**Hand-over after the customer visit: overhead door closer**

The customer fits out offices, schools and clinics. They want a hydraulically damped door closer, mounted on the surface of the pull side, that shuts and latches interior doors without slamming.

**Volume and price:** 50,000 a year, middle of the market.

**Door**
- Timber leaves, 950 mm wide, 60 kg, 40 mm thick. Fixing is by 5 mm screws from the face, with no through-bolts.
- The frame stands 10 mm proud of the leaf, and the hinge pins are 5 mm in front of the leaf. The frame head offers a flat strip 30 mm high.
- Frames vary, so the fitter must be able to adapt the linkage on site.
- One stock item for left-hand and right-hand doors.
- Leaves open to at least 120°, some beside a wall flush with the frame. The building has its own door stops.

**Performance, to EN 1154 size 3**
- Closing moment 18 to 26 Nm over the first 4°, at least 6 Nm at 90° and 4 Nm anywhere else. Opening moment 47 Nm at most.
- Adjustable on site to sizes 2 and 4.
- A closing time set to 5 s at 20 °C stays between 3 and 25 s from −15 to 40 °C.
- A separately set latching speed takes over somewhere in the last 7 to 15°.
- 500,000 cycles.
- People will push the door shut against the damping. That must do no harm.

**Size and looks**
- Body on the leaf within 290 mm long, 75 mm high and 50 mm deep.
- With the door shut, nothing stands more than 280 mm into the room.
- 2 kg at most, because one fitter holds it overhead.
- Visible parts match satin nickel handles.

**Our shop:** presses and brakes, turning and milling, gear cutting, die casting, plastics moulding, sintering, cold heading, spring coiling, welding, heat treatment, grinding, plating and painting. Forgings, extrusions and catalogue parts come from regular suppliers.

The designer's answer:

**What the door asks for**

The moment must be highest at the latch, where a spring is at its weakest. The linkage therefore has to gain leverage as the door shuts. The other governing case is a person forcing the door shut, which sets the oil pressure and the load on every part of the arm.

**1. A folding arm, not a slide rail**

A single arm running in a rail looks neater. With the spindle 170 mm from the hinge and a 221 mm arm, it turns the spindle only about 1 + 170/221 = 1.8 times as fast as the leaf at closure. Reaching 18 Nm would take about 1,600 N of spring preload.

With a folding arm, the forearm's line at closure passes 54.5 mm from the spindle and 223 mm from the hinge, so the ratio is 223/54.5 = 4.1. About 790 N is then enough. The price is an elbow that stands out into the room.

**2. Rack, pinion and springs**

The pinion has 12 teeth of module 1.25, so its pitch radius is 7.5 mm. I provide travel for a 180° door, so that a missing door stop can't drive the piston into its own. That turns the spindle 225°, or 29.4 mm of piston travel.

Two nested springs of opposite hands give 790 N and 38 N/mm.
- Shut: 790 N × 7.5 mm × 4.1 = 24 Nm, or about 20 Nm if friction takes a sixth.
- At 90°: the ratio is about 1 and the spring gives 1,520 N, so about 10 Nm is left.

A screw moves the spring seat 5 mm back or 7 mm forward from 21 mm of preload, which is −24 to +33 %. Its left-hand thread makes clockwise mean stronger. Round lugs on the seat slide in keyways and stop it turning. At size 4 and the end stop, the outer spring is 90.5 mm long against 80 mm solid.

**3. Two speeds from piston position**

The 32 mm bore has wall ports that the piston's head land passes. The sweep needle controls most of the swing. Near 15° the land uncovers the latch outlet, and by 11° it has covered the sweep inlet, so the latch needle works alone. Each needle meters through a sloping slit, which acts mostly as an orifice and depends little on viscosity.

An H7 bore and a 31.96 mm piston ground to h6 leave 0.04 to 0.08 mm. Leakage grows with the cube of the gap, so a bare fit could leak eight times as much from one closer to the next. A PTFE glide ring on an O-ring seals it. The ring crosses only 1.2 mm port throats.

**4. A pressure limit for the shove**

A ball in the piston head opens at 41 N / 5.2 mm² = 79 bar. The oil then pushes with 7.9 MPa × 804 mm² = 6,350 N. Less the spring's 790 N, that puts 42 Nm on the spindle. This torque sizes the drive:
- Forearm force, at its normal length: 42 Nm / 54.5 mm = 770 N.
- Main arm, 17 × 5 mm S355, at its 6.6 mm hole: 42,000 / 227 mm³ = 185 MPa. The forearm also acts about 8 mm above the arm's middle and bends it the thin way; that stress must be worked out and added before release.
- Barrel wall, 4 mm: 7.9 × 32 / (2 × 4) = 32 MPa.

**5. Housing**

Cast iron would be stiff and hard-wearing. The 242 mm barrel alone holds 109 cm³, which is 0.8 kg in iron against 0.3 kg in aluminium, and that breaks the 2 kg limit. I choose die-cast A380 with the valve ribs, feet, screw bosses and cover pegs cast on.

The spindle runs in needle bearings inside two threaded nuts. Threads centre poorly, so each nut has a close-fitting plain nose in a 22 mm register, and both registers are bored in one pass.

**6. One item for both hands**

The spindle has a 9 mm square at each end. For the other hand, the housing is turned end for end and the arm goes on the other square. The cover stays upright. It has two top notches, and a soft blank fills the spare one.

**7. Arm and shoe**

The forearm is a bar that slides in a channel, clamped by two M4 bolts, with 36 mm of adjustment. The pair should hold about 1,700 N against the 770 N, an estimate that a pull test has to confirm. Both pivots run in PTFE-lined bushes. The hub is welded under the main arm, and its 9.2 mm socket slips over the square.

**Making it at 50,000 a year**

| Pieces | Process | What it asks |
|---|---|---|
| Housing | die-cast, bored, tapped, painted | draft, even walls, drillings within 14 diameters |
| Piston, spindle (16MnCr5) | turned, milled, broached or hobbed, case-hardened, ground | straight-through window, journals below the tooth roots |
| Bearing nuts, plugs, needles | turned from bar, the nuts nickel-plated | fits and seal grooves in one chucking |
| Hub, pins, elbow bush, spacers, adjuster | cold-headed | no undercuts but the adjuster's clip groove, which is turned; soft tails to rivet |
| Spring seat | sintered, tapped | two levels |
| Cover, shoe, channel, arm, bar | pressed, nickel-plated; the cover's flat sheet brush-deburred on both faces before bending | one thickness each, holes clear of bends |
| Springs | coiled; the closing pair peened and preset | guided in the bore |
| Notch blank | moulded TPE, in a silver matched to the handles | a rim that strips from the mould |

**Bought:** needle bearings, thrust washers, O-rings, glide ring, balls, PTFE-lined bushes, check pin, relief screw, clip, bolts, washers, wood screws, tapping screws and the printed fitting template, which the model doesn't include yet.

**Order of assembly**

1. Drive three of the four sealing balls into the housing.
2. Screw the seat onto the adjuster and rivet its tip. Enter the lugs in their keyways, then fit the adjuster plug and clip.
3. Fit the valves and seal to the piston. Load springs and piston from the head end.
4. Hold the piston at its stop depth, mesh the spindle, and fit washers and nuts.
5. Fit the needles, then the end plug, whose flange keeps them from being unscrewed right out.
6. Fill with oil and drive in the last ball.
7. Rivet the arm and shoe assemblies.
8. On site: screw on body and shoe, fit the arm, set it by the template at 71° to the shut door and clamp its length, set power and speeds, clip on the cover.

**Check against the brief**

| Target | Verdict |
|---|---|
| 18–26 Nm over the first 4° | Met by calculation at the normal forearm length, 20 Nm. At the longest setting it is about 18 Nm, right on the limit, so the fitter has to add preload; to be tested |
| 6 Nm at 90°, 4 Nm elsewhere | Met by calculation: 9.8 Nm, and 6.7 Nm at the lowest, at 180° |
| Opening 47 Nm at most | Met by calculation, 29 Nm |
| Sizes 2 and 4 | About 15 and 27 Nm. Size 4 has hardly any margin over its 26 Nm minimum, so the springs need more preload there; to be tested |
| 3–25 s from −15 to 40 °C | Estimated 4 s hot and 15 s cold; to be tested |
| Latch speed within the last 7–15° | Met at the normal forearm length (11–15°). Missed at the ends of its adjustment: 5° and 16°. Those ends are for frames of other depths, so a printed template in the box shows the arm at 71° to the shut door, as drawn, and the length is clamped there. Still to be checked on the shallowest and deepest frames |
| Opens 120° | Met: 180° free, about 155° beside a flush wall |
| Body 290 × 75 × 50 mm | Met: 260 × 72.5 × 42 mm, the spindle's end included |
| 280 mm into the room | Met: 21 + 221 + 9 = 251 mm at most |
| 2 kg | Met: 1.75 kg with oil |
| 30 mm frame strip | Met: the shoe takes 16.4 mm over its rivet heads |
| 5 mm screws, 40 mm leaf | Met: they enter 29 mm |
| Adapts to the frame; both hands | Met: 36 mm of adjustment; reversible housing |
| Satin nickel | Met on cover, arm and shoe. The bearing nut and the notch blank show from above too, where zinc and plain grey would stand out, so the nut is nickel-plated as well and the blank is moulded in a silver matched to the handles |
| Forced shut | Missed as yet: the relief opens at 79 bar, but by estimate the housing's web beside the end plug is then close to yield; to be tested |
| 500,000 cycles | To be tested, the outer spring first |
| Mid-market price | Not costed |

**Weak spots**
- Between the end plug's seal bore and the valve bores the casting is only 1.55 mm thick, and less at the lead-ins. I estimate its peak stress close to yield at 79 bar, so housings need a pressure test. A web well below yield is a need still missed. A stress calculation has to set its thickness, and the valves then need a new place: the cover clears their ribs by only 0.2 mm, so they can't simply move outwards.
- The loose socket gives about 3° of play. The springs take it up one way and the arm screw clamps it. Whether that clamp resists the 42 Nm of a forced door, which turns the other way, is still to be calculated.
- The cover has open corner seams and sheared edges, and its snap needs trying. The edges as sheared can cut a hand, so the flat sheet is brush-deburred on both faces before bending.
- The upper screws sit near the leaf's top edge. Their distance from it has to be fixed, and their hold in the timber proved, before release.
- Nothing damps a door that is thrown open. This stays open: the customer must say whether the building's stops can take the blow, or the closer needs a back-check valve.

The model that follows doesn't have the thicker web yet, and it must be made before release.

design.py (build123d, millimetres) builds the pieces and their assembly, and ends with product, the parts list, where each made piece names the folder of its shop programs. Its other words: bodies: what moves as one, the first standing still; joins: how the copies of a body hold; joints: a tree, each at 0 in the pose drawn; after: joints that move first; holds_by: the pair that keeps a setting, or hand, or load; flexible: thin and springy; stops: copies that meet at the end of a range; loops: pins that close a linkage; couples: gears, screws, belts and cables; springs: their two ends; order: each copy with the way it comes from, and how far; show: about six seconds of the product at work; stands: false if it is held, hung or bolted down; mounted: what a wall, door or bench holds; comes_out: pulls right out; hosted: borne by the machine named in part_of; part_of: the larger machine; seat: steadied by a rider; yearly: how many are made in a year; spec: the ratings, loads, sizes and flows of such a product; tolerances: datums, sizes and fits that matter, by piece. Part 1 of 2:

FILE: design.py
"""Overhead rack-and-pinion door closer with a folding flat arm, drawn with the door shut.

The leaf's face is y = 0 and the spindle stands at x = 0.
"""
from math import acos, atan2, cos, degrees, hypot, pi, radians, sin, tan

from build123d import *


EDGE, THREAD_LEAD = 0.4, 1  # broken edges; the chamfer that starts a thread
LEAD_IN, LEAD_ANGLE = 0.3, 60  # the cone that leads a seal into its bore
FLARE = tan(radians(LEAD_ANGLE / 2))

# Cover
COVER_L, COVER_H, COVER_D, COVER_T = 260, 65, 42, 0.8
COVER_X = 46  # its middle, from the spindle
CORNER_R, FOLD_R = 10, 1.6  # outside radii
SEAM = 0.25  # the end walls spring in open seams, in place of dressed welds
LIP_H, LIP_L, LIP_ANGLE = 2.7, 1.4, 45  # snap lips on the end walls; an end pulls off with 28 N
CATCH, WALL_PRELOAD = 0.8, 0.5  # the lips' depth behind the pegs; each wall is bent so much further than it sits
NOTCH_W = 33  # two in the top, round the bearing nut: one for each hand of door
BLANK_RIM, BLANK_T, BLANK_GRIP = 1.5, 1, 0.2  # the blank that slides into the spare notch

# Housing, from the crossing of bore and spindle
AXIS_Y, AXIS_Z = 21, 37  # off the leaf, above the cover's underside
BODY_L, BARREL_D, BORE_D, BORE_L, BORE_LEAD, SPRING_BORE_D = 242, 40, 32, 132, 0.35, 32.1
HEAD_END, SPRING_END = COVER_X - BODY_L / 2, COVER_X + BODY_L / 2
BOSS_D, BOSS_Z, SPOT_D = 32, 26, 40  # the spot face leaves room for a 27 mm socket
FOOT_T, FOOT_W, DRAFT, BLEND = 4, 38, 1.5, 0.8
PEG_D, PEG_CREST, PEG_RAMP, PEG_Y, PEG_Z = 5.4, 0.5, 25, 18, 15
FIX_X, FIX_Z, FIX_BOSS_D, FIX_FRONT = (26, 146), 21, 12, 15
FIX_D, FIX_SINK_D, FIX_L = 5.5, 10, 65  # for 5 mm countersunk wood screws, which go 29 into the leaf
HEAD, TAIL = 0, 1  # the pressure end, whose smaller plug leaves a web beside the valves, and the spring end
PLUG_M, PLUG_DRILL_D = (34, 35), (32.8, 33.6)  # the cores pass the piston's seal and the seat's lugs
PLUG_PITCH, PLUG_TAP_L, PLUG_DRILL_L = 1.5, 10.8, 13.1  # four turns bear the relief pressure at a quarter of yield
OVAL_W, OVAL_L = 34, 7  # the boss round the end plug and both valve glands
NUT_M, NUT_PITCH, NUT_TAP_L, NUT_DRILL_L = 24, 1, 8, 9.5  # four and a half turns, outside the pressure chamber
REGISTER_D = 22  # bored through both bosses in one pass: it centres the nuts' noses, and so keeps the bearings in line
CORD, GLAND_H, GLAND_L = 1.5, 1.2, 2.1  # O-rings of plugs, nuts, spindle and adjuster, squeezed 20 %
KEYWAYS, KEYWAY_D, KEYWAY_R, KEYWAY_L = 4, 8, 12.75, 28  # round grooves, inside the thread's core, that keep the spring seat from turning

# Oil circuit: sweep valve above the bore, latch valve below. As the door shuts, the piston's head land
# uncovers the latch outlet at 15 degrees and has covered the sweep inlet at 11 degrees
VALVE_Z, RIB_W = 22, 10
VALVE_M, VALVE_PITCH, VALVE_TAP_L = 6, 0.5, 14.8
VALVE_MOUTH_D, VALVE_MOUTH_L, SEAT_DEPTH, GUIDE_D, GUIDE_L = 6.5, 7, 28.5, 4.3, 5  # the needle seats on the guide's mouth
GALLERY_D, GALLERY_L = 4.2, 56.5  # the sweep's guide runs on to its outlet, within 14 diameters of the end face
PORTS = {1: (-50, -17), -1: (-42, -58.5)}  # side: x of the port that the piston passes, and of the one that stays open
PORT_D, PORT_BALL_D, THROAT_D = 2.4, 2.5, 1.2  # shut outside by driven balls; the piston seal crosses only the narrow throats
PORT_BALL_Z = {1: (25.75, 24.75), -1: (-25.75, -25.75)}  # flush with the outside
NEEDLE_HEAD_D, NEEDLE_HEAD_L, NEEDLE_LAND, NEEDLE_RELIEF_D = 6.4, 4, 1.8, 5.2
NEEDLE_GLAND_D, NEEDLE_GLAND_L, NEEDLE_CORD = 5, 1.4, 1  # O-ring squeezed 25 %
NEEDLE_THREAD = (5, 12)  # from the head's top
NEEDLE_STEM_D, NEEDLE_CONE_L, NEEDLE_TIP_D, NEEDLE_TIP_L = 4.6, 0.3, 4.27, 3.3
NEEDLE_SLOT_W, NEEDLE_SLOT_H = 1, 1
# A sloping slit in the needle's tip meters the oil as an orifice does, which viscosity changes little:
# with ISO HV 22 oil, a sweep of 5 s at 20 C takes 4 s at 40 C and 15 s at -15 C (EN 1154: 3 to 25 s)
SLIT_L, SLIT_W, SLIT_H = 3, 0.6, 1
NEEDLE_TRAVEL, NEEDLE_LIFTS = 2.3, (0.6, 1.2)  # from the seat out to the plug's flange; sweep and latch as set
NEEDLE_L = SEAT_DEPTH - NEEDLE_TRAVEL + NEEDLE_TIP_L

# Pinion spindle and its bearings
# A tooth stands behind each flat of the squares: in the right mesh, with the piston at its stop, the flats are square to the housing
MODULE, TEETH, SHIFT, PRESSURE_ANGLE, BACKLASH = 1.25, 12, 0.3, 20, 0.06
PITCH_R = MODULE * TEETH / 2
TIP_R = PITCH_R + MODULE * (1 + SHIFT)
TOOTH_H = 2.25 * MODULE
PINION_L, SPINDLE_L, JOURNAL_D = 23.6, 71, 12
SQUARE, SQUARE_L, SPINDLE_LEAD = 9, 8.7, 0.5  # hardened flats, which bear a nominal 70 MPa with the door at 90 degrees
RAMP_ANGLE = 20  # ISO 3601-2: cones with rounded crests lead the O-ring over the square's corners and, from a neck, onto the journal
RAMP_L = SPINDLE_LEAD / tan(radians(RAMP_ANGLE))
SCREW_M, SCREW_CLEAR, SPINDLE_TAP_L, SPINDLE_DRILL_D, SPINDLE_DRILL_L = 6, 6.6, 12, 5, 15
BEARING_D, BEARING_L, BEARING_SEAT_D = 16, 10, 15.98  # drawn-cup needle bearing HK1210 in an N6 seat
SHIM_D, SHIM_T = 18, 0.5  # DIN 988
NUT_AF, NUT_HEAD_T, NUT_L, NUT_NECK_D, NUT_HOLE_D = 27, 2.5, 13.5, 22, 12.2
NUT_NOSE_D, NUT_NOSE_L, NUT_SEAT_L = REGISTER_D - 0.01, 6, 10.2
NUT_RECESS_D, NUT_RECESS_L = 17.6, 2  # the hub dips into it
NUT_SEAL_D = NUT_NECK_D + 2 * GLAND_H

# Piston, from its head face
PISTON_X, STROKE = -60, 29.4  # with the door shut; travel for 180 degrees of the door
OVERTRAVEL, FULL_STROKE = 2.6, 31.5  # its stops, on the end plug and on the nuts' noses, which cover every length of the forearm
PISTON_D, PISTON_L, WAIST_D, HEAD_LAND, TAIL_LAND, WAIST_RAMP = 31.96, 78, 30, (4.5, 12.5), 5.5, 2
SEAL_GROOVE_D, SEAL_GROOVE_W, SEAL_BORE, SEAL_W, SEAL_RING = 27.1, 2.2, 30, 2, (27, 1.8)  # PTFE glide ring on its O-ring, light series for a 32 bore
WINDOW_X, WINDOW_Y, WINDOW_R, TAIL_HOLE_D = (19, 72.5), 10, 3, 12
RACK_Y, RACK_W = TIP_R - 2 * MODULE, 23  # its tooth tips; between the flats that pass the nuts' noses
FLAT_X = (17.5, 74)  # the flats' ends; the first is the stop at full stroke
RACK_GAPS = range(-10, 3)  # from the one in mesh
VALVE_BALL_D, DRILL_POINT = 5, 118
CHECK_Y, CHECK_D, CHECK_L, CHECK_HOLE_D = 8.5, 6, 7.5, 3
CHECK_PIN_D, CHECK_PIN_L, CHECK_PIN_X, CHECK_PIN_Y = 2, 10, 2, 4.8
RELIEF_M, RELIEF_D, RELIEF_X, RELIEF_HOLE_D = 8, 6.8, 3.5, 2
RELIEF_TAP_X, RELIEF_SCREW_X, RELIEF_SCREW_L = 13, 15, 4

# Plugs and power adjuster
FLANGE_D, FLANGE_T, FLANGE_EDGE, PLUG_L, PLUG_NECK_D = 39.5, 2, 1, 9, (32, 33)
PLUG_SEAL_D = [neck + 2 * GLAND_H for neck in PLUG_NECK_D]
STOP_D, STOP_L = 10, PISTON_X - OVERTRAVEL - HEAD_END
WRENCH_D, WRENCH_L, WRENCH_SPAN = 4, 4, 22  # holes for a pin spanner
ADJUSTER_M, ADJUSTER_PITCH = 8, 1.25  # left-handed, so that clockwise adds power
STEM_D, STEM_PLAY, STEM_L, COLLAR_D, COLLAR_T, KEY_AF, KEY_L = 10, 0.1, 17, 17, 2, 4, 5
TIP_D, TIP_T = 11, 2  # the screw's riveted end, which stops the seat
CLIP_GROOVE_D, CLIP_GROOVE_W, CLIP_D, CLIP_T = 8, 1.05, 16, 1  # DIN 6799
SEAT_D, SEAT_T, SEAT_BOSS_D, SEAT_L, SEAT_SINK_D, LUG_D = 31.7, 4, 12.5, 9, 10, 7.7
WEAKER, STRONGER = 5, 7  # the seat's travel from power size 3 to sizes 2 and 4
COLLAR_X = SPRING_END - PLUG_L - COLLAR_T
ADJUSTER_L = WEAKER + STRONGER + SEAT_L
CLIP_Z = COLLAR_T + PLUG_L + FLANGE_T + 0.4  # from the collar

# Arms
ARM_L, ARM_W, ARM_T, ARM_Z, ARM_ANGLE = 221, 17, 5, 77, -71
HUB_Z = AXIS_Z + SPINDLE_L / 2  # the socket's floor bears on the spindle's end
SOCKET, SOCKET_L, SOCKET_R = 9.2, 8.4, 0.5  # slips on as formed and plated; the springs load it one way, and the arm screw clamps it
PROJECTION_D, PROJECTION_W, PROJECTION_H = 14, 2, 0.6  # the hub's weld ring, which is drawn before the welder presses it flat
CHANNEL_L, CHANNEL_W, CHANNEL_H, CHANNEL_T, CHANNEL_R, CHANNEL_TOP = 142, 18, 6, 1.5, 1, 91.5
BAR_W, BAR_T = 13, 4
BAR_L, BAR_TAIL = 104, 30  # from the first lock bolt to the shoe pin, and back into the channel
LOCK_M, LOCK_PITCH, SLOT_W, LOCKS = 4, 0.7, 4.5, (0, -12.5)
BOLT_AT, ADJUST = 102, 18  # the first lock bolt from the elbow, and its travel each way
ARM_SCREW, LOCK_BOLT = (SCREW_M, 20, 10.5, 3.3, 4), (LOCK_M, 8, 7.6, 2.2, 2.5)  # ISO 7380: thread, length, head, its height, key
WASHER_T, WAVE_T = 1.6, 0.5  # DIN 7349 M4; DIN 137
BUSH_D, BUSH_NECK_D, BUSH_SINK_D = 14, 12, 13  # its neck is flared into the channel's countersink
ELBOW_D, ELBOW_HEAD_D, ELBOW_TAIL_D, ELBOW_SINK_D = 8, 13, 6, 9
LINER_T, LINER_FLANGE_D = 1, 15  # both pivots run in PTFE-lined wrapped bushes, ISO 3547
RIVET_HEAD_T, RIVET_PLAY, PIN_PLAY, END_PLAY = 1.2, 0.2, 0.1, 0.5

# Shoe
SHOE_L, SHOE_H, SHOE_T, SHOE_R = 52, 14, 1.5, 0.8
SHOE_X, FRAME_Y, SHOE_REACH, SHOE_NOSE_R, SHOE_HEEL = 51, -10, 14.5, 6, 5
SHOE_HOLES, SHOE_OFFSET = 36, 4  # the pin is off centre: turning the shoe over changes the leverage
SPACER_D, SPACER_BORE, SHOE_LINER_L = 8, 5.2, 5
SHOE_PIN_D, SHOE_HEAD_D, SHOE_TAIL_D, SHOE_SET_D = 5, 8, 4, 6
HINGE = (-170, FRAME_Y / 2, 0)  # the door's own hinge line

# Places that follow from the sizes
LIP_TIP = Vector(COVER_L / 2 - FOLD_R, -LIP_H) + Vector(FOLD_R - COVER_T, LIP_L).rotate(Axis.Z, LIP_ANGLE)  # its inner edge
PEG_L = LIP_TIP.X + CATCH - BODY_L / 2
ELBOW = Vector(0, -AXIS_Y) + Vector(ARM_L, 0).rotate(Axis.Z, ARM_ANGLE)
PIVOT = Vector(SHOE_X + SHOE_OFFSET, FRAME_Y - SHOE_REACH)
FOREARM_ANGLE = degrees(atan2((PIVOT - ELBOW).Y, (PIVOT - ELBOW).X))
BOLT_X = (PIVOT - ELBOW).length - BAR_L
HUB_TOP = ARM_Z - HUB_Z - PROJECTION_H
WEB_Z = CHANNEL_TOP - CHANNEL_T
SHOE_Z = WEB_Z - BAR_T / 2
ELBOW_LINER_L = CHANNEL_TOP - ARM_Z - ARM_T
BUSH_L = ELBOW_LINER_L - LINER_T - CHANNEL_T
SPACER_L = (SHOE_H - SHOE_LINER_L - END_PLAY) / 2 - SHOE_T
ELBOW_L = ELBOW_LINER_L + END_PLAY
BALL_RISE = VALVE_BALL_D / 2 / sin(radians(DRILL_POINT / 2))  # a seated ball's centre over the drill's tip
POINT = 0.5 / tan(radians(DRILL_POINT / 2))  # a drill's point, in diameters
SEAL_X = sum(HEAD_LAND) / 2
CHECK_BALL_X = CHECK_L + POINT * CHECK_D - BALL_RISE
RELIEF_BALL_X = RELIEF_X - POINT * RELIEF_D + BALL_RISE
RELIEF_SPRING_X = RELIEF_BALL_X + 1.5  # the ball nests in the end coil
SPRING_X = PISTON_X + PISTON_L
SPRING_L = COLLAR_X - WEAKER - SEAT_T - SPRING_X

# Springs: wire, outside diameter, active coils, free length, fitted length
# The nested pair, wound in opposite hands, gives 790 N and 38 N/mm: after friction, 20 Nm on the shut door (15 and 27 at sizes 2 and 4).
# At size 4 it works from 510 to 860 MPa in a 90 degree opening, and reaches 1,050 at 180 degrees.
OUTER_SPRING = (5, 31, 14, 150, SPRING_L)
INNER_SPRING = (3.3, 20, 22, 150, SPRING_L)
RELIEF_SPRING = (1, 6, 4.5, 11.4, RELIEF_SCREW_X - RELIEF_SPRING_X)
RELIEF_BAR, RELIEF_NM = 79, 42  # 41 N on a seat of 5.2 mm2; the most that a door forced shut then puts on the spindle

UP = (Align.CENTER, Align.CENTER, Align.MIN)
DOWN = (Align.CENTER, Align.CENTER, Align.MAX)
CUT = Mode.SUBTRACT
ENDS = [Plane((HEAD_END, 0, 0), (0, 1, 0), (-1, 0, 0)), Plane((SPRING_END, 0, 0), (0, 1, 0), (1, 0, 0))]
BOSSES = [Plane((0, 0, side * BOSS_Z), (1, 0, 0), (0, 0, side)) for side in (1, -1)]
VALVES = [Plane((HEAD_END, 0, side * VALVE_Z), (0, 1, 0), (-1, 0, 0)) for side in PORTS]
FIXINGS = [(x, side * FIX_Z) for x in FIX_X for side in (1, -1)]
LUGS = [Vector(KEYWAY_R, 0).rotate(Axis.Z, 360 * (k + 0.5) / KEYWAYS) for k in range(KEYWAYS)]


def notch_outline(rim=0):
    with BuildSketch() as notch:
        SlotCenterToCenter(2 * AXIS_Y, NOTCH_W + 2 * rim, rotation=90)
    return notch.sketch


def make_cover():
    half = COVER_L / 2
    with BuildPart() as cover:
        with BuildSketch(Plane.YZ):  # front, top and underside
            with Locations((-COVER_D / 2, 0)):
                Rectangle(COVER_D, COVER_H)
            fillet(vertices().group_by(Axis.X)[0], FOLD_R)
            RectangleRounded(2 * (COVER_D - COVER_T), COVER_H - 2 * COVER_T, FOLD_R - COVER_T, mode=CUT)
        extrude(amount=half - CORNER_R)
        with BuildSketch():  # end wall with its lip
            with BuildLine():
                corner = CenterArc((half - CORNER_R, CORNER_R - COVER_D), CORNER_R, -90, 90)
                wall = Line(corner @ 1, (half, -LIP_H))
                bend = JernArc(wall @ 1, (0, 1), FOLD_R, LIP_ANGLE)
                PolarLine(bend @ 1, LIP_L, 90 + LIP_ANGLE)
                offset(amount=COVER_T, side=Side.LEFT)
            make_face()
        extrude(amount=COVER_H / 2 - COVER_T - SEAM, both=True)
        with BuildSketch(Plane.XY.offset(-COVER_H / 2), Plane.XY.offset(COVER_H / 2 - COVER_T)):  # ears over the end wall
            RectangleRounded(COVER_L, 2 * COVER_D, CORNER_R)
            Rectangle(half, COVER_D - FOLD_R, align=(Align.MIN, Align.MAX), mode=Mode.INTERSECT)
            fillet(vertices().sort_by_distance((half, 0))[0], FOLD_R)
        extrude(amount=COVER_T)
        with BuildSketch(Plane((COVER_X, 0, COVER_H / 2))):
            add(notch_outline())
        extrude(amount=-COVER_T, mode=CUT)
        mirror(about=Plane.YZ)
    return cover.part


def make_notch_blank():
    """Its groove grips the cover's sheet, and the leaf keeps it from sliding out."""
    with BuildPart() as blank:
        extrude(notch_outline(BLANK_RIM), amount=COVER_T / 2 + BLANK_T, both=True)
        Box(COVER_L, COVER_L, COVER_T - BLANK_GRIP, mode=CUT)
        extrude(notch_outline(BLANK_GRIP / 2), amount=COVER_T / 2, both=True)
        split(bisect_by=Plane.XZ)
    return blank.part


def housing_outside():
    """The cast outside; the die parts at y = 0."""
    r, slope = FIX_BOSS_D / 2, tan(radians(DRAFT))
    with BuildPart() as boss:  # a door screw passes through each
        with BuildSketch():
            Polygon((0, -FIX_FRONT), (r - FIX_FRONT * slope, -FIX_FRONT), (r, 0), (r - AXIS_Y * slope, AXIS_Y), (0, AXIS_Y), align=None)
            fillet(vertices().sort_by(Axis.X)[-1], BARREL_D)
        revolve(axis=Axis.Y)
    with BuildPart() as peg:  # the cover's lip climbs its ramp and drops behind its crest
        crest = AXIS_Y - PEG_Y + LIP_TIP.Y - CATCH / tan(radians(LIP_ANGLE))
        Cone(PEG_D / 2 + PEG_L * slope, PEG_D / 2, PEG_L, align=UP)
        with BuildSketch(Plane.XZ):
            Polygon((crest + PEG_L / tan(radians(LIP_ANGLE)), 0), (crest, PEG_L), (crest - PEG_CREST, PEG_L),
                    (crest - PEG_CREST - PEG_L / tan(radians(PEG_RAMP)), 0), align=None)
        extrude(amount=PEG_D, both=True, mode=Mode.INTERSECT)
    with BuildPart() as oval:  # as high as the ribs, and runs out into the barrel
        run_out = VALVE_Z + (RIB_W - BARREL_D) / 2 + BLEND
        with BuildSketch(ENDS[HEAD]):
            SlotOverall(2 * VALVE_Z + RIB_W, OVAL_W, rotation=90)
        extrude(amount=-OVAL_L - run_out)
        chamfer(edges().group_by(Axis.X)[-1], run_out)
    with BuildPart() as body:
        with BuildSketch(ENDS[0]):  # barrel with the two valve ribs
            Circle(BARREL_D / 2)
            SlotCenterToCenter(2 * VALVE_Z, RIB_W, rotation=90)
            fillet([v for v in vertices() if BORE_D / 2 < abs(v.Y) < BARREL_D / 2], BLEND)
        extrude(amount=HEAD_END)
        with BuildSketch(ENDS[0]):
            Circle(BARREL_D / 2)
        extrude(amount=-BODY_L)
        Cylinder(BOSS_D / 2, 2 * (BOSS_Z + FOOT_T))
        fillet(edges(Select.NEW), BLEND)
        with Locations([(x, 0, z) for x, z in FIXINGS]):
            add(boss.part)
        fillet(edges(Select.NEW), BLEND)
        add(oval.part)
        with BuildSketch(Plane.XZ):  # feet
            with Locations((HEAD_END, 0), (SPRING_END, 0)):
                Rectangle(2 * FOOT_T, FOOT_W)
        extrude(amount=-AXIS_Y, taper=DRAFT)
        fillet(edges(Select.NEW).filter_by_position(Axis.X, HEAD_END + FOOT_T / 2, 0), BLEND)
        for end in ENDS:
            split(bisect_by=end, keep=Keep.BOTTOM)
        with Locations(*BOSSES):
            Cylinder(SPOT_D / 2, RIB_W, align=UP, mode=CUT)
        with Locations(*ENDS), Locations((PEG_Y, PEG_Z), (PEG_Y, -PEG_Z)):
            add(peg.part)
    return body.part

def make_housing():
    with BuildPart() as housing:
        add(housing_outside())
        for end in (HEAD, TAIL):
            with Locations(ENDS[end]):
                CounterBoreHole(PLUG_DRILL_D[end] / 2, PLUG_M[end] / 2, PLUG_TAP_L, PLUG_DRILL_L)
                CounterSinkHole(PLUG_SEAL_D[end] / 2, PLUG_SEAL_D[end] / 2 + LEAD_IN, GLAND_L, LEAD_ANGLE)
        with Locations(ENDS[0].offset(-PLUG_DRILL_L)):
            CounterSinkHole(BORE_D / 2, BORE_D / 2 + BORE_LEAD, counter_sink_angle=LEAD_ANGLE)
        with Locations(ENDS[1]):
            Hole(SPRING_BORE_D / 2, BODY_L - BORE_L)
            with Locations(LUGS):
                Hole(KEYWAY_D / 2, KEYWAY_L)
        with Locations(*BOSSES):
            Hole(REGISTER_D / 2)
            CounterBoreHole((NUT_M - NUT_PITCH) / 2, NUT_M / 2, NUT_TAP_L, NUT_DRILL_L)
            CounterSinkHole(NUT_SEAL_D / 2, NUT_SEAL_D / 2 + LEAD_IN, GLAND_L, LEAD_ANGLE)
        for valve, (side, ports) in zip(VALVES, PORTS.items()):
            with Locations(valve):
                CounterSinkHole(VALVE_MOUTH_D / 2, VALVE_MOUTH_D / 2 + LEAD_IN, VALVE_MOUTH_L, LEAD_ANGLE)
                Hole(VALVE_M / 2, VALVE_TAP_L)
                Hole((VALVE_M - VALVE_PITCH) / 2, SEAT_DEPTH)
                Hole(GUIDE_D / 2, SEAT_DEPTH + GUIDE_L)
            with Locations(valve.offset(-SEAT_DEPTH - GUIDE_L)):
                Cone(0, GUIDE_D / 2, POINT * GUIDE_D, align=DOWN, mode=CUT)
            for x, d in zip(ports, (THROAT_D, PORT_D)):
                with Locations(Plane((x, 0, side * VALVE_Z), z_dir=(0, 0, side))):
                    Cylinder(PORT_D / 2, RIB_W, align=UP, mode=CUT)
                    Cylinder(d / 2, RIB_W, align=DOWN, mode=CUT)
        with Locations(VALVES[0].offset(-GALLERY_L)):  # the sweep's gallery
            Cylinder(GALLERY_D / 2, GALLERY_L, align=UP, mode=CUT)
            Cone(0, GALLERY_D / 2, POINT * GALLERY_D, align=DOWN, mode=CUT)
        with Locations(Plane.XZ.offset(FIX_FRONT)), Locations(FIXINGS):
            CounterSinkHole(FIX_D / 2, FIX_SINK_D / 2, counter_sink_angle=90)
    return housing.part

def rack_window():
    """The piston's window with the rack along its front side."""
    in_mesh = PITCH_R * radians(ARM_ANGLE + 90) - PISTON_X
    mouth = pi * MODULE / 2 + 2 * MODULE * tan(radians(PRESSURE_ANGLE)) + BACKLASH
    with BuildSketch() as window:
        with Locations((WINDOW_X[0], -RACK_Y)):
            Rectangle(WINDOW_X[1] - WINDOW_X[0], RACK_Y + WINDOW_Y, align=Align.MIN)
        fillet(vertices().group_by(Axis.Y)[-1], WINDOW_R)
        fillet(vertices().group_by(Axis.Y)[0], BLEND)
        with Locations([(in_mesh + k * pi * MODULE, -RACK_Y - TOOTH_H / 2) for k in RACK_GAPS]):
            Trapezoid(mouth, TOOTH_H, 90 - PRESSURE_ANGLE, rotation=180)
        fillet(vertices().group_by(Axis.Y)[0], 0.3 * MODULE)
    return window.sketch


def make_piston():
    land, waist, tail = PISTON_D / 2, WAIST_D / 2, PISTON_L - TAIL_LAND
    front, rear = HEAD_LAND
    with BuildPart() as piston:
        with BuildSketch():  # two lands; the oil returns into the waist between them
            Polygon((0, 0), (PISTON_L, 0), (PISTON_L, land), (tail, land), (tail - WAIST_RAMP, waist),
                    (rear, waist), (rear, land), (front, land), (front, waist), (0, waist), align=None)
            chamfer([vertices().sort_by_distance(at)[0] for at in ((0, waist), (rear, land), (PISTON_L, land))], EDGE)
            with Locations((SEAL_X, land)):
                Rectangle(SEAL_GROOVE_W, PISTON_D - SEAL_GROOVE_D, mode=CUT)
        revolve(axis=Axis.X)
        extrude(rack_window(), amount=BORE_D / 2, both=True, mode=CUT)
        with Locations([(sum(FLAT_X) / 2, 0, side * land) for side in (1, -1)]):  # flats
            Box(FLAT_X[1] - FLAT_X[0], BORE_D, PISTON_D - RACK_W, mode=CUT)
        with Locations(Plane.YZ.offset(CHECK_L)), Locations((CHECK_Y, 0)):  # check valve
            Cylinder(CHECK_D / 2, CHECK_L, align=DOWN, mode=CUT)
            Cone(CHECK_D / 2, 0, POINT * CHECK_D, align=UP, mode=CUT)
            Cylinder(CHECK_HOLE_D / 2, WINDOW_X[0], align=UP, mode=CUT)
        with Locations(Plane.XZ.offset(-CHECK_PIN_Y)), Locations((CHECK_PIN_X, 0)):
            Cylinder(CHECK_PIN_D / 2, BORE_D, align=DOWN, mode=CUT)
        with Locations(Plane.YZ.offset(RELIEF_X)):  # relief valve
            Cylinder(RELIEF_D / 2, WINDOW_X[0], align=UP, mode=CUT)
            Cone(0, RELIEF_D / 2, POINT * RELIEF_D, align=DOWN, mode=CUT)
            Hole(RELIEF_HOLE_D / 2)
        with Locations(Plane.YZ.offset(PISTON_L)):
            CounterBoreHole(RELIEF_M / 2, TAIL_HOLE_D / 2, PISTON_L - WINDOW_X[0], PISTON_L - RELIEF_TAP_X)
    return piston.part


def flank(radius):
    """The point of a pinion tooth's involute flank at this radius."""
    pressure = radians(PRESSURE_ANGLE)
    roll = acos(min(1, PITCH_R * cos(pressure) / radius))
    thickness = MODULE * (pi / 2 + 2 * SHIFT * tan(pressure)) - BACKLASH
    angle = thickness / (2 * PITCH_R) + tan(pressure) - pressure - tan(roll) + roll
    return radius * cos(angle), radius * sin(angle)


def make_spindle():
    base_r, root_r = PITCH_R * cos(radians(PRESSURE_ANGLE)), TIP_R - TOOTH_H
    half, journal = SPINDLE_L / 2, JOURNAL_D / 2
    neck, lead = half - SQUARE_L, journal - SPINDLE_LEAD
    with BuildSketch() as tooth:
        with BuildLine():
            side = Spline([flank(base_r + (TIP_R - base_r) * (k / 4) ** 2) for k in range(5)])
            Line((0, 0), side @ 0)
            RadiusArc(side @ 1, (TIP_R, 0), TIP_R)
            mirror(about=Plane.XZ)
        make_face()
    with BuildPart() as spindle:
        with BuildSketch():
            Circle(root_r)
            with PolarLocations(0, TEETH):
                add(tooth.sketch)
        extrude(amount=PINION_L / 2)
        Cylinder(journal, neck, align=UP)
        Box(SQUARE, SQUARE, half, align=UP)
        with BuildSketch(Plane.XZ):  # the turned outline
            Polygon((0, 0), (TIP_R + PINION_L / 2 - SPINDLE_LEAD, 0), (TIP_R - SPINDLE_LEAD, PINION_L / 2), (journal, PINION_L / 2),
                    (journal, neck - RAMP_L), (lead, neck), (journal, neck + RAMP_L), (journal, half - RAMP_L), (lead, half), (0, half), align=None)
            fillet([v for v in vertices() if PINION_L / 2 < v.Y < half], EDGE)
        revolve(mode=Mode.INTERSECT)
        mirror(about=Plane.XY)
        with Locations(Rot(0, 0, 0), Rot(180, 0, 0)), Locations((0, 0, SPINDLE_L / 2)):  # the other end serves doors of the other hand
            CounterBoreHole(SPINDLE_DRILL_D / 2, SCREW_M / 2, SPINDLE_TAP_L, SPINDLE_DRILL_L)
            with Locations((0, 0, -SPINDLE_DRILL_L)):
                Cone(0, SPINDLE_DRILL_D / 2, POINT * SPINDLE_DRILL_D, align=DOWN, mode=CUT)
    return spindle.part


def make_bearing_nut():
    neck, major, nose, end = NUT_NECK_D / 2, NUT_M / 2, NUT_NOSE_D / 2, NUT_NOSE_L - NUT_L
    with BuildPart() as nut:
        with BuildSketch():
            RegularPolygon(NUT_AF / 2, 6, major_radius=False)
        extrude(amount=NUT_HEAD_T)
        with BuildSketch(Plane.XZ):  # neck, thread and nose
            Polygon((0, 0), (0, -NUT_L), (nose, -NUT_L), (nose, end), (major, end + THREAD_LEAD), (major, -GLAND_L), (neck, -GLAND_L), (neck, 0), align=None)
        revolve()
        chamfer(edges().sort_by(Axis.Z)[0], EDGE)
        with Locations((0, 0, NUT_HEAD_T)):
            CounterBoreHole(NUT_HOLE_D / 2, NUT_RECESS_D / 2, NUT_RECESS_L)
        with Locations((0, 0, -NUT_L)):
            Cylinder(BEARING_SEAT_D / 2, NUT_SEAT_L, align=UP, mode=CUT)
            Cylinder(JOURNAL_D / 2 + GLAND_H, NUT_SEAT_L + GLAND_L, align=UP, mode=CUT)
        chamfer(edges().group_by(Axis.Z)[0].sort_by(SortBy.RADIUS)[0], LEAD_IN)
    return nut.part


def plug_body(end):
    with BuildPart() as plug:
        Cylinder(FLANGE_D / 2, FLANGE_T, align=UP)
        chamfer(edges().sort_by(Axis.Z)[-1], FLANGE_EDGE)
        Cylinder(PLUG_NECK_D[end] / 2, GLAND_L, align=DOWN)
        with Locations((0, 0, -GLAND_L)):
            Cylinder(PLUG_M[end] / 2, PLUG_L - GLAND_L, align=DOWN)
        chamfer(edges().sort_by(Axis.Z)[0], THREAD_LEAD)
        with Locations((0, 0, FLANGE_T)), PolarLocations(WRENCH_SPAN / 2, 2):
            Hole(WRENCH_D / 2, WRENCH_L)
    return plug.part


def make_end_plug():
    with BuildPart() as plug:
        add(plug_body(HEAD))
        Cylinder(STOP_D / 2, STOP_L, align=DOWN)  # stops the piston while the arm is off
    return plug.part


def make_adjuster_plug():
    with BuildPart() as plug:
        add(plug_body(TAIL))
        Hole(STEM_D / 2)
        with Locations((0, 0, -PLUG_L)):
            Cylinder(STEM_D / 2 + GLAND_H, GLAND_L, align=UP, mode=CUT)
            Cone(STEM_D / 2 + GLAND_H + LEAD_IN, STEM_D / 2 + GLAND_H, LEAD_IN / FLARE, align=UP, mode=CUT)
    return plug.part


def make_adjuster():
    """Its tip is riveted over once the spring seat is on."""
    with BuildPart() as screw:
        Cylinder(ADJUSTER_M / 2, ADJUSTER_L, align=DOWN)
        with Locations((0, 0, -ADJUSTER_L)):
            Cylinder(TIP_D / 2, TIP_T, align=DOWN)
        Cylinder(COLLAR_D / 2, COLLAR_T, align=UP)
        Cylinder((STEM_D - STEM_PLAY) / 2, STEM_L, align=UP)
        chamfer(edges().sort_by(Axis.Z)[-1], EDGE)
        with BuildSketch(Plane.XY.offset(STEM_L)):
            RegularPolygon(KEY_AF / 2, 6, major_radius=False)
        extrude(amount=-KEY_L, mode=CUT)
        with Locations((0, 0, CLIP_Z)):
            add(make_ring(CLIP_GROOVE_D, STEM_D, CLIP_GROOVE_W), mode=CUT)
    return screw.part


def seat_outline():
    with BuildSketch() as outline:
        Circle(SEAT_D / 2)
        with Locations(LUGS):
            Circle(LUG_D / 2)
    return outline.sketch


def make_spring_seat():
    """A nut on the adjuster; its lugs slide in the housing's keyways."""
    with BuildPart() as seat:
        extrude(seat_outline(), amount=-SEAT_T)
        Cylinder(SEAT_BOSS_D / 2, SEAT_L, align=DOWN)
        fillet(edges(Select.NEW), 0.5)
        CounterSinkHole(ADJUSTER_M / 2, SEAT_SINK_D / 2, counter_sink_angle=90)  # clears the screw's run-out
    return seat.part


def make_needle():
    (start, end), tip = NEEDLE_THREAD, NEEDLE_TIP_D / 2
    with BuildPart() as needle:
        Cylinder(NEEDLE_HEAD_D / 2, NEEDLE_HEAD_L, align=DOWN)
        Cylinder(NEEDLE_RELIEF_D / 2, start, align=DOWN)
        with Locations((0, 0, -start)):
            Cylinder(VALVE_M / 2, end - start, align=DOWN)
        chamfer(edges().sort_by(Axis.Z)[0], EDGE)
        Cylinder(NEEDLE_STEM_D / 2, NEEDLE_L - NEEDLE_TIP_L - NEEDLE_CONE_L, align=DOWN)
        with Locations((0, 0, NEEDLE_TIP_L - NEEDLE_L)):  # the cone shuts the valve; the tip stays in its guide
            Cone(tip, NEEDLE_STEM_D / 2, NEEDLE_CONE_L, align=UP)
            Cylinder(tip, NEEDLE_TIP_L, align=DOWN)
        with BuildSketch(Plane.XZ):
            Polygon((tip - SLIT_H, -NEEDLE_L), (GUIDE_D, -NEEDLE_L), (GUIDE_D / 2, SLIT_L - NEEDLE_L), align=None)
        extrude(amount=SLIT_W / 2, both=True, mode=CUT)
        with BuildSketch(Plane.XY.offset(-NEEDLE_LAND)):
            Circle(VALVE_MOUTH_D / 2)
            Circle(NEEDLE_GLAND_D / 2, mode=CUT)
        extrude(amount=-NEEDLE_GLAND_L, mode=CUT)
        Box(VALVE_MOUTH_D, NEEDLE_SLOT_W, NEEDLE_SLOT_H, align=DOWN, mode=CUT)
    return needle.part


def make_main_arm():
    with BuildPart() as arm:
        with BuildSketch():
            SlotCenterPoint((ARM_L / 2, 0), (0, 0), ARM_W)
        extrude(amount=ARM_T)
        fillet(edges().filter_by(Plane.XY), EDGE)
        Hole(SCREW_CLEAR / 2)
        with Locations(Plane((ARM_L, 0, 0), z_dir=(0, 0, -1))):
            CounterSinkHole(ELBOW_TAIL_D / 2, ELBOW_SINK_D / 2, counter_sink_angle=90)
    return arm.part


def make_hub():
    with BuildPart() as hub:
        with Locations((0, 0, -SOCKET_L)):
            Cylinder(ARM_W / 2, SOCKET_L + HUB_TOP, align=UP)
        chamfer(edges().sort_by(Axis.Z)[0], EDGE)
        with BuildSketch(Plane.XZ):
            with Locations((PROJECTION_D / 2, HUB_TOP + PROJECTION_H / 2)):
                Trapezoid(PROJECTION_W, PROJECTION_H, 45)
        revolve()
        with BuildSketch():
            RectangleRounded(SOCKET, SOCKET, SOCKET_R)
        extrude(amount=-SOCKET_L, mode=CUT)
        Hole(SCREW_CLEAR / 2)
    return hub.part


def channel_form(inset, length=CHANNEL_L):
    """The channel as a full block, from its outside (inset 0) or its inside."""
    with BuildPart() as form:
        with BuildSketch(Plane.XY.offset(-CHANNEL_H)):
            SlotCenterPoint((length, 0), (0, 0), CHANNEL_W - 2 * inset)
        extrude(amount=CHANNEL_H - inset)
        fillet(edges().group_by(Axis.Z)[-1], CHANNEL_R + CHANNEL_T - inset)
        split(bisect_by=Plane.YZ.offset(length), keep=Keep.BOTTOM)
    return form.part


def make_forearm_channel():
    with BuildPart() as channel:
        add(channel_form(0))
        add(channel_form(CHANNEL_T), mode=CUT)
        CounterSinkHole(BUSH_NECK_D / 2, BUSH_SINK_D / 2, counter_sink_angle=90)
        with BuildSketch():
            with Locations([(BOLT_AT + x, 0) for x in LOCKS]):
                SlotCenterToCenter(2 * ADJUST, SLOT_W)
        extrude(amount=-CHANNEL_T, mode=CUT)
    return channel.part


def make_forearm_bar():
    with BuildPart() as bar:
        with BuildSketch():
            SlotCenterPoint(((BAR_L - BAR_TAIL) / 2, 0), (BAR_L, 0), BAR_W)
        extrude(amount=-BAR_T)
        fillet(edges().filter_by(Plane.XY), EDGE)
        with Locations([(x, 0) for x in LOCKS]):
            Hole(LOCK_M / 2)
        with Locations((BAR_L, 0)):
            Hole(SHOE_PIN_D / 2 + LINER_T)
    return bar.part


def make_elbow_bush():
    """A collar that is riveted into the channel and carries the liner."""
    flare = (BUSH_SINK_D - BUSH_NECK_D) / 2
    with BuildPart() as bush:
        Cylinder(BUSH_D / 2, BUSH_L, align=DOWN)
        chamfer(edges().filter_by(GeomType.CIRCLE), EDGE)
        Cylinder(BUSH_NECK_D / 2, CHANNEL_T, align=UP)
        with Locations((0, 0, CHANNEL_T)):
            Cone(BUSH_NECK_D / 2, BUSH_SINK_D / 2, flare, align=DOWN)
        Hole(ELBOW_D / 2 + LINER_T)
    return bush.part


def make_elbow_liner():
    with BuildPart() as liner:
        Cylinder(LINER_FLANGE_D / 2, LINER_T, align=UP)
        Cylinder(ELBOW_D / 2 + LINER_T, ELBOW_LINER_L, align=UP)
        Hole(ELBOW_D / 2)
    return liner.part


def make_elbow_pin():
    """A shoulder rivet, set flush in the main arm's countersink."""
    with BuildPart() as pin:
        Cylinder(ELBOW_HEAD_D / 2, RIVET_HEAD_T, align=UP)
        chamfer(edges().sort_by(Axis.Z)[-1], RIVET_HEAD_T / 2)
        Cylinder((ELBOW_D - PIN_PLAY) / 2, ELBOW_L, align=DOWN)
        with Locations((0, 0, -ELBOW_L - ARM_T)):
            Cylinder(ELBOW_TAIL_D / 2, ARM_T, align=UP)
            Cone(ELBOW_SINK_D / 2, ELBOW_TAIL_D / 2, (ELBOW_SINK_D - ELBOW_TAIL_D) / 2, align=UP)
    return pin.part


def shoe_cheek():
    """The shoe seen from above; the frame's face is y = 0."""
    rise, nose = SHOE_REACH - SHOE_HEEL, []
    for side in (-1, 1):
        span = SHOE_L / 2 - side * SHOE_OFFSET
        touch = acos(SHOE_NOSE_R / hypot(span, rise)) - atan2(rise, span)
        nose.append((SHOE_OFFSET + side * SHOE_NOSE_R * cos(touch), -SHOE_REACH - SHOE_NOSE_R * sin(touch)))
    with BuildSketch() as cheek:
        with BuildLine():
            Polyline(nose[0], (-SHOE_L / 2, -SHOE_HEEL), (-SHOE_L / 2, 0), (SHOE_L / 2, 0), (SHOE_L / 2, -SHOE_HEEL), nose[1])
            RadiusArc(nose[1], nose[0], SHOE_NOSE_R)
        make_face()
        fillet(vertices().group_by(Axis.Y)[-2], SHOE_T)
    return cheek.sketch


def make_shoe():
    with BuildPart() as shoe:
        extrude(shoe_cheek(), amount=SHOE_H / 2, both=True)
        fillet(edges().filter_by(Axis.X).group_by(Axis.Y)[-1], SHOE_R + SHOE_T)
        with BuildSketch(Plane.YZ):
            with Locations((-SHOE_T, 0)):
                RectangleRounded(SHOE_L, SHOE_H - 2 * SHOE_T, SHOE_R, align=(Align.MAX, Align.CENTER))
        extrude(amount=SHOE_L, both=True, mode=CUT)
        with Locations(Plane.XZ), GridLocations(SHOE_HOLES, 0, 2, 1):
            Hole(FIX_D / 2)
        with Locations((SHOE_OFFSET, -SHOE_REACH, SHOE_H / 2)):
            CounterBoreHole(SHOE_TAIL_D / 2, SHOE_PIN_D / 2, SHOE_H / 2)
    return shoe.part

def make_shoe_pin():
    """A shoulder rivet, set under the lower cheek."""
    with BuildPart() as pin:
        Cylinder(SHOE_HEAD_D / 2, RIVET_HEAD_T, align=UP)
        chamfer(edges().sort_by(Axis.Z)[-1], RIVET_HEAD_T / 2)
        Cylinder((SHOE_PIN_D - PIN_PLAY) / 2, SHOE_H - SHOE_T, align=DOWN)
        with Locations((0, 0, -SHOE_H)):
            Cylinder(SHOE_TAIL_D / 2, SHOE_T, align=UP)
            Cylinder(SHOE_SET_D / 2, RIVET_HEAD_T, align=DOWN)
        fillet(edges().sort_by(Axis.Z)[0], 1)
    return pin.part


def make_ring(bore, outside, height):
    with BuildPart() as ring:
        Cylinder(outside / 2, height, align=UP)
        Hole(bore / 2)
    return ring.part


def make_shoe_spacer():
    return make_ring(SPACER_BORE, SPACER_D, SPACER_L)


def make_spring(wire, outside, coils, free, fitted):
    return make_ring(outside - 2 * wire, outside, fitted)


def make_o_ring(bore, cord=CORD):
    with BuildPart() as ring:
        Torus((bore + cord) / 2, cord / 2)
    return ring.part


def make_ball(d):
    with BuildPart() as ball:
        Sphere(d / 2)
    return ball.part


def make_clip():
    with BuildPart() as clip:
        add(make_ring(CLIP_GROOVE_D, CLIP_D, CLIP_T))
        Box(CLIP_D, 0.82 * CLIP_GROOVE_D, CLIP_T, align=(Align.MIN, Align.CENTER, Align.MIN), mode=CUT)
    return clip.part


def make_relief_screw():
    with BuildPart() as screw:
        with BuildSketch():
            Circle(RELIEF_M / 2)
            RegularPolygon(2, 6, major_radius=False, mode=CUT)
        extrude(amount=RELIEF_SCREW_L)
    return screw.part


def make_button_screw(d, length, head_d, head_h, key):
    with BuildPart() as screw:
        Cylinder(head_d / 2, head_h, align=UP)
        fillet(edges().sort_by(Axis.Z)[-1], head_h - EDGE)
        Cylinder(d / 2, length, align=DOWN)
        with BuildSketch(Plane.XY.offset(head_h)):
            RegularPolygon(key / 2, 6, major_radius=False)
        extrude(amount=-key / 2, mode=CUT)
    return screw.part


def make_door_screw():
    with BuildPart() as screw:
        Cone(2.5, FIX_SINK_D / 2, 2.5, align=DOWN)
        Cylinder(2.5, FIX_L - 6, align=DOWN)
        with Locations((0, 0, -FIX_L)):
            Cone(0.2, 2.5, 6, align=UP)
    return screw.part


def make_frame_screw():
    with BuildPart() as screw:
        Cylinder(4.55, 4, align=UP)
        fillet(edges().sort_by(Axis.Z)[-1], 2)
        Cylinder(2.4, 28, align=DOWN)
        with Locations((0, 0, -28)):
            Cone(0.5, 2.4, 4, align=DOWN)
        with Locations((0, 0, 4)), PolarLocations(0, 2, angular_range=180):
            Box(4.8, 1, 2.4, align=DOWN, mode=CUT)
    return screw.part


if __name__ == "__main__":
    body = Pos(0, -AXIS_Y, AXIS_Z)
    ends = [body * end.location for end in ENDS]
    nuts = [body * boss.location for boss in BOSSES]
    valves = [body * valve.location * Pos(0, 0, lift - NEEDLE_TRAVEL) for valve, lift in zip(VALVES, NEEDLE_LIFTS)]
    head = body * Plane.YZ.offset(PISTON_X).location
    collar = body * Plane.YZ.offset(COLLAR_X).location
    arm = Pos(0, -AXIS_Y) * Rot(0, 0, ARM_ANGLE)
    forearm = Pos(ELBOW) * Rot(0, 0, FOREARM_ANGLE)

    locks = [forearm * Pos(BOLT_X + x, 0, CHANNEL_TOP) for x in LOCKS]
    shoe = Pos(SHOE_X, FRAME_Y, SHOE_Z)
    eye = Pos(PIVOT.X, PIVOT.Y, SHOE_Z - SHOE_LINER_L / 2)
    assembly = Compound(children=[
        body * make_housing(),  # Housing-1
        Pos(COVER_X, 0, COVER_H / 2) * make_cover(),  # Cover-1
        Pos(2 * COVER_X, 0, COVER_H - COVER_T / 2) * make_notch_blank(),  # Notch blank-1
        body * Pos(PISTON_X, 0) * make_piston(),  # Piston-1
        head * Pos(0, 0, SEAL_X) * make_o_ring(*SEAL_RING),  # Piston O-ring-1
        head * Pos(0, 0, SEAL_X - SEAL_W / 2) * make_ring(SEAL_BORE, BORE_D, SEAL_W),  # Piston seal-1
        head * Pos(CHECK_Y, 0, CHECK_BALL_X) * make_ball(VALVE_BALL_D),  # Check ball-1
        head * Pos(CHECK_PIN_Y, 0, CHECK_PIN_X) * Rot(0, 90, 0) * make_ring(1.2, CHECK_PIN_D, CHECK_PIN_L),  # Check pin-1
        head * Pos(0, 0, RELIEF_BALL_X) * make_ball(VALVE_BALL_D),  # Relief ball-1
        head * Pos(0, 0, RELIEF_SPRING_X) * make_spring(*RELIEF_SPRING),  # Relief spring-1
        head * Pos(0, 0, RELIEF_SCREW_X) * make_relief_screw(),  # Relief screw-1
        head * Pos(0, 0, PISTON_L) * make_spring(*OUTER_SPRING),  # Outer spring-1
        head * Pos(0, 0, PISTON_L) * make_spring(*INNER_SPRING),  # Inner spring-1
        arm * Pos(0, 0, AXIS_Z) * make_spindle(),  # Pinion spindle-1
        *[nut * make_bearing_nut() for nut in nuts],  # Bearing nut
        *[nut * Pos(0, 0, NUT_SEAT_L - NUT_L - BEARING_L) * make_ring(JOURNAL_D + 0.04, BEARING_D, BEARING_L) for nut in nuts],  # Needle bearing
        *[nut * Pos(0, 0, -NUT_L - SHIM_T) * make_ring(JOURNAL_D + 0.1, SHIM_D, SHIM_T) for nut in nuts],  # Thrust washer
        *[nut * Pos(0, 0, NUT_SEAT_L - NUT_L + GLAND_L / 2) * make_o_ring(JOURNAL_D) for nut in nuts],  # Spindle O-ring
        *[nut * Pos(0, 0, -GLAND_L / 2) * make_o_ring(NUT_NECK_D) for nut in nuts],  # Nut O-ring
        ends[0] * make_end_plug(),  # End plug-1
        ends[1] * make_adjuster_plug(),  # Adjuster plug-1
        ends[HEAD] * Pos(0, 0, -GLAND_L / 2) * make_o_ring(PLUG_NECK_D[HEAD]),  # End plug O-ring-1
        ends[TAIL] * Pos(0, 0, -GLAND_L / 2) * make_o_ring(PLUG_NECK_D[TAIL]),  # Plug O-ring-1
        collar * make_adjuster(),  # Adjuster screw-1
        collar * Pos(0, 0, COLLAR_T + GLAND_L / 2) * make_o_ring(STEM_D),  # Adjuster O-ring-1
        collar * Pos(0, 0, -WEAKER) * make_spring_seat(),  # Spring seat-1
        collar * Pos(0, 0, CLIP_Z) * make_clip(),  # Stem clip-1
        *[valve * make_needle() for valve in valves],  # Valve needle
        *[valve * Pos(0, 0, -NEEDLE_LAND - NEEDLE_GLAND_L / 2) * make_o_ring(NEEDLE_GLAND_D, NEEDLE_CORD) for valve in valves],  # Valve O-ring
        *[body * Pos(x, 0, z) * make_ball(PORT_BALL_D) for side in PORTS for x, z in zip(PORTS[side], PORT_BALL_Z[side])],  # Sealing ball
        *[body * Plane.XZ.offset(FIX_FRONT).location * Pos(at) * make_door_screw() for at in FIXINGS],  # Door screw
        arm * Pos(0, 0, HUB_Z) * make_hub(),  # Hub-1
        arm * Pos(0, 0, ARM_Z) * make_main_arm(),  # Main arm-1
        arm * Pos(0, 0, ARM_Z + ARM_T) * make_ring(6.4, 12, WAVE_T),  # Arm washer-1
        arm * Pos(0, 0, ARM_Z + ARM_T + WAVE_T) * make_button_screw(*ARM_SCREW),  # Arm screw-1
        forearm * Pos(0, 0, ARM_Z + ARM_T) * make_elbow_liner(),  # Elbow liner-1
        forearm * Pos(0, 0, CHANNEL_TOP + END_PLAY) * make_elbow_pin(),  # Elbow pin-1
        forearm * Pos(0, 0, WEB_Z) * make_elbow_bush(),  # Elbow bush-1
        forearm * Pos(0, 0, CHANNEL_TOP) * make_forearm_channel(),  # Forearm channel-1
        forearm * Pos(BOLT_X, 0, WEB_Z) * make_forearm_bar(),  # Forearm bar-1
        *[lock * make_ring(4.3, 12, WASHER_T) for lock in locks],  # Clamp washer
        *[lock * Pos(0, 0, WASHER_T) * make_ring(4.3, 9, WAVE_T) for lock in locks],  # Lock washer
        *[lock * Pos(0, 0, WASHER_T + WAVE_T) * make_button_screw(*LOCK_BOLT) for lock in locks],  # Lock bolt
        shoe * make_shoe(),  # Shoe-1
        shoe * Pos(SHOE_OFFSET, -SHOE_REACH, SHOE_H / 2) * make_shoe_pin(),  # Shoe pin-1
        eye * make_ring(SHOE_PIN_D, SHOE_PIN_D + 2 * LINER_T, SHOE_LINER_L),  # Shoe liner-1
        *[eye * Pos(0, 0, z) * make_shoe_spacer() for z in (SHOE_LINER_L, -SPACER_L - END_PLAY / 2)],  # Shoe spacer
        *[shoe * Pos(side * SHOE_HOLES / 2, -SHOE_T) * Rot(90, 0, 0) * make_frame_screw() for side in (-1, 1)],  # Frame screw
    ])


def copies(name, count):
    return [f"{name}-{k + 1}" for k in range(count)]


def made(folder, material, finish, *threads, **more):
    return {"folder": folder, "material": material, "finish": finish, "threads": list(threads), **more}


def thread(male, d, pitch, plane, start, end):
    """A thread along the plane's normal."""
    return {"male": male, "d": d, "pitch": pitch, "from": plane.offset(start).origin, "to": plane.offset(end).origin}


def put(names, way, travel):
    return {"put": names if isinstance(names, list) else [names], "from": way, "travel": travel}


def group(name, first, *steps):
    return {"group": name, "steps": [{"put": [first]}, *steps]}


def bore_at(x, y=0, z=0):
    return [x, y - AXIS_Y, z + AXIS_Z]


LEFT, RIGHT, FRONT, BACK, BELOW, ABOVE = [-1, 0, 0], [1, 0, 0], [0, -1, 0], [0, 1, 0], [0, 0, -1], [0, 0, 1]
ALONG = (PIVOT - ELBOW).normalized()
NICKEL = "brushed satin nickel"
ON_NOSE, ON_SEAT = ([d / 2, 0, NUT_NOSE_L / 2 - NUT_L] for d in (NUT_NOSE_D, BEARING_SEAT_D))
VALVE_NAMES = {1: "sweep", 2: "latch"}
NEEDLE_SHUT = {name: 360 * lift / VALVE_PITCH for name, lift in zip(VALVE_NAMES.values(), NEEDLE_LIFTS)}
NEEDLE_OPEN = {name: shut - 360 * NEEDLE_TRAVEL / VALVE_PITCH for name, shut in NEEDLE_SHUT.items()}

product = {
    "name": "Overhead door closer",
    "yearly": 50000,
    "stands": False,
    "part_of": "door",
    "mounted": ["Shoe-1", *copies("Frame screw", 2)],
    "pieces": {
        "Housing": made("housing", "aluminium A380", "silver paint",
                        *[thread(False, PLUG_M[end], PLUG_PITCH, ENDS[end], -GLAND_L, -PLUG_TAP_L) for end in (HEAD, TAIL)],
                        *[thread(False, NUT_M, NUT_PITCH, boss, -GLAND_L, -NUT_TAP_L) for boss in BOSSES],
                        *[thread(False, VALVE_M, VALVE_PITCH, valve, -VALVE_MOUTH_L, -VALVE_TAP_L) for valve in VALVES]),
        "Cover": made("cover", "steel DC01", NICKEL),
        "Notch blank": made("notch_blank", "TPE", "silver plastic"),
        "Piston": made("piston", "case-hardening steel 16MnCr5", "steel", thread(False, RELIEF_M, 1.25, Plane.YZ, RELIEF_TAP_X, WINDOW_X[0])),
        "Pinion spindle": made("spindle", "case-hardening steel 16MnCr5", "blackened steel"),
        "Bearing nut": made("bearing_nut", "free-cutting steel 11SMnPb30", NICKEL, thread(True, NUT_M, NUT_PITCH, Plane.XY, -GLAND_L, NUT_NOSE_L - NUT_L)),
        "End plug": made("end_plug", "aluminium 6061-T6", "aluminium", thread(True, PLUG_M[HEAD], PLUG_PITCH, Plane.XY, -GLAND_L, -PLUG_L)),
        "Adjuster plug": made("adjuster_plug", "aluminium 6061-T6", "aluminium", thread(True, PLUG_M[TAIL], PLUG_PITCH, Plane.XY, -GLAND_L, -PLUG_L)),
        "Adjuster screw": made("adjuster", "bolt steel 23MnB4", "zinc steel", thread(True, ADJUSTER_M, ADJUSTER_PITCH, Plane.XY, 0, -ADJUSTER_L), set=True),
        "Spring seat": made("spring_seat", "sintered steel", "steel", thread(False, ADJUSTER_M, ADJUSTER_PITCH, Plane.XY, 0, -SEAT_L)),
        "Valve needle": made("needle", "brass C360", "brass", thread(True, VALVE_M, VALVE_PITCH, Plane.XY, -NEEDLE_THREAD[0], -NEEDLE_THREAD[1])),
        "Outer spring": made("outer_spring", "spring steel", "steel"),
        "Inner spring": made("inner_spring", "spring steel", "steel"),
        "Relief spring": made("relief_spring", "spring steel", "steel"),
        "Main arm": made("main_arm", "structural steel S355", NICKEL),
        "Hub": made("hub", "cold-heading steel C10C", NICKEL),  # low in carbon, so that it welds; the cold forming hardens its socket
        "Elbow pin": made("elbow_pin", "cold-heading steel C10C", NICKEL, set=True),
        "Elbow bush": made("elbow_bush", "cold-heading steel C10C", NICKEL, set=True),
        "Forearm channel": made("forearm_channel", "steel DC01", NICKEL),
        "Forearm bar": made("forearm_bar", "mild steel S235", NICKEL),
        "Shoe": made("shoe", "steel DC01", NICKEL),
        "Shoe pin": made("shoe_pin", "cold-heading steel C10C", NICKEL, set=True),
        "Shoe spacer": made("shoe_spacer", "cold-heading steel C10C", NICKEL),
        "Needle bearing": {"bought": "drawn-cup needle roller bearing HK1210, 12 x 16 x 10", "material": "bearing steel 100Cr6", "finish": "steel", "grams": 4.6},
        "Thrust washer": {"bought": "shim washer DIN 988 12 x 18 x 0.5", "material": "spring steel", "finish": "steel"},
        "Piston seal": {"bought": "PTFE glide ring for a piston, 32 x 27.1 x 2.2", "material": "PTFE", "finish": "brown plastic", "flexible": True},
        "Piston O-ring": {"bought": "ORING 27x1.8", "material": "rubber NBR"},
        "Check ball": {"bought": "BALL 5"},
        "Check pin": {"bought": "spring pin ISO 8752 2 x 10", "material": "spring steel", "finish": "blackened steel"},
        "Relief ball": {"bought": "BALL 5"},
        "Relief screw": {"bought": "hollow lock screw M8 x 4, hexagon through, with locking patch", "material": "steel", "finish": "blackened steel",
                         "threads": [thread(True, RELIEF_M, 1.25, Plane.XY, 0, RELIEF_SCREW_L)]},
        "Sealing ball": {"bought": "BALL 2.5"},
        "Spindle O-ring": {"bought": "ORING 12x1.5", "material": "rubber NBR"},
        "Nut O-ring": {"bought": "ORING 22x1.5", "material": "rubber NBR"},
        "End plug O-ring": {"bought": "ORING 32x1.5", "material": "rubber NBR"},
        "Plug O-ring": {"bought": "ORING 33x1.5", "material": "rubber NBR"},
        "Adjuster O-ring": {"bought": "ORING 10x1.5", "material": "rubber NBR"},
        "Valve O-ring": {"bought": "ORING 5x1", "material": "rubber NBR"},
        "Stem clip": {"bought": "DIN6799 8"},
        "Arm screw": {"bought": "ISO7380 M6x20", "finish": NICKEL},  # with a locking patch
        "Arm washer": {"bought": "DIN137 M6", "finish": NICKEL},
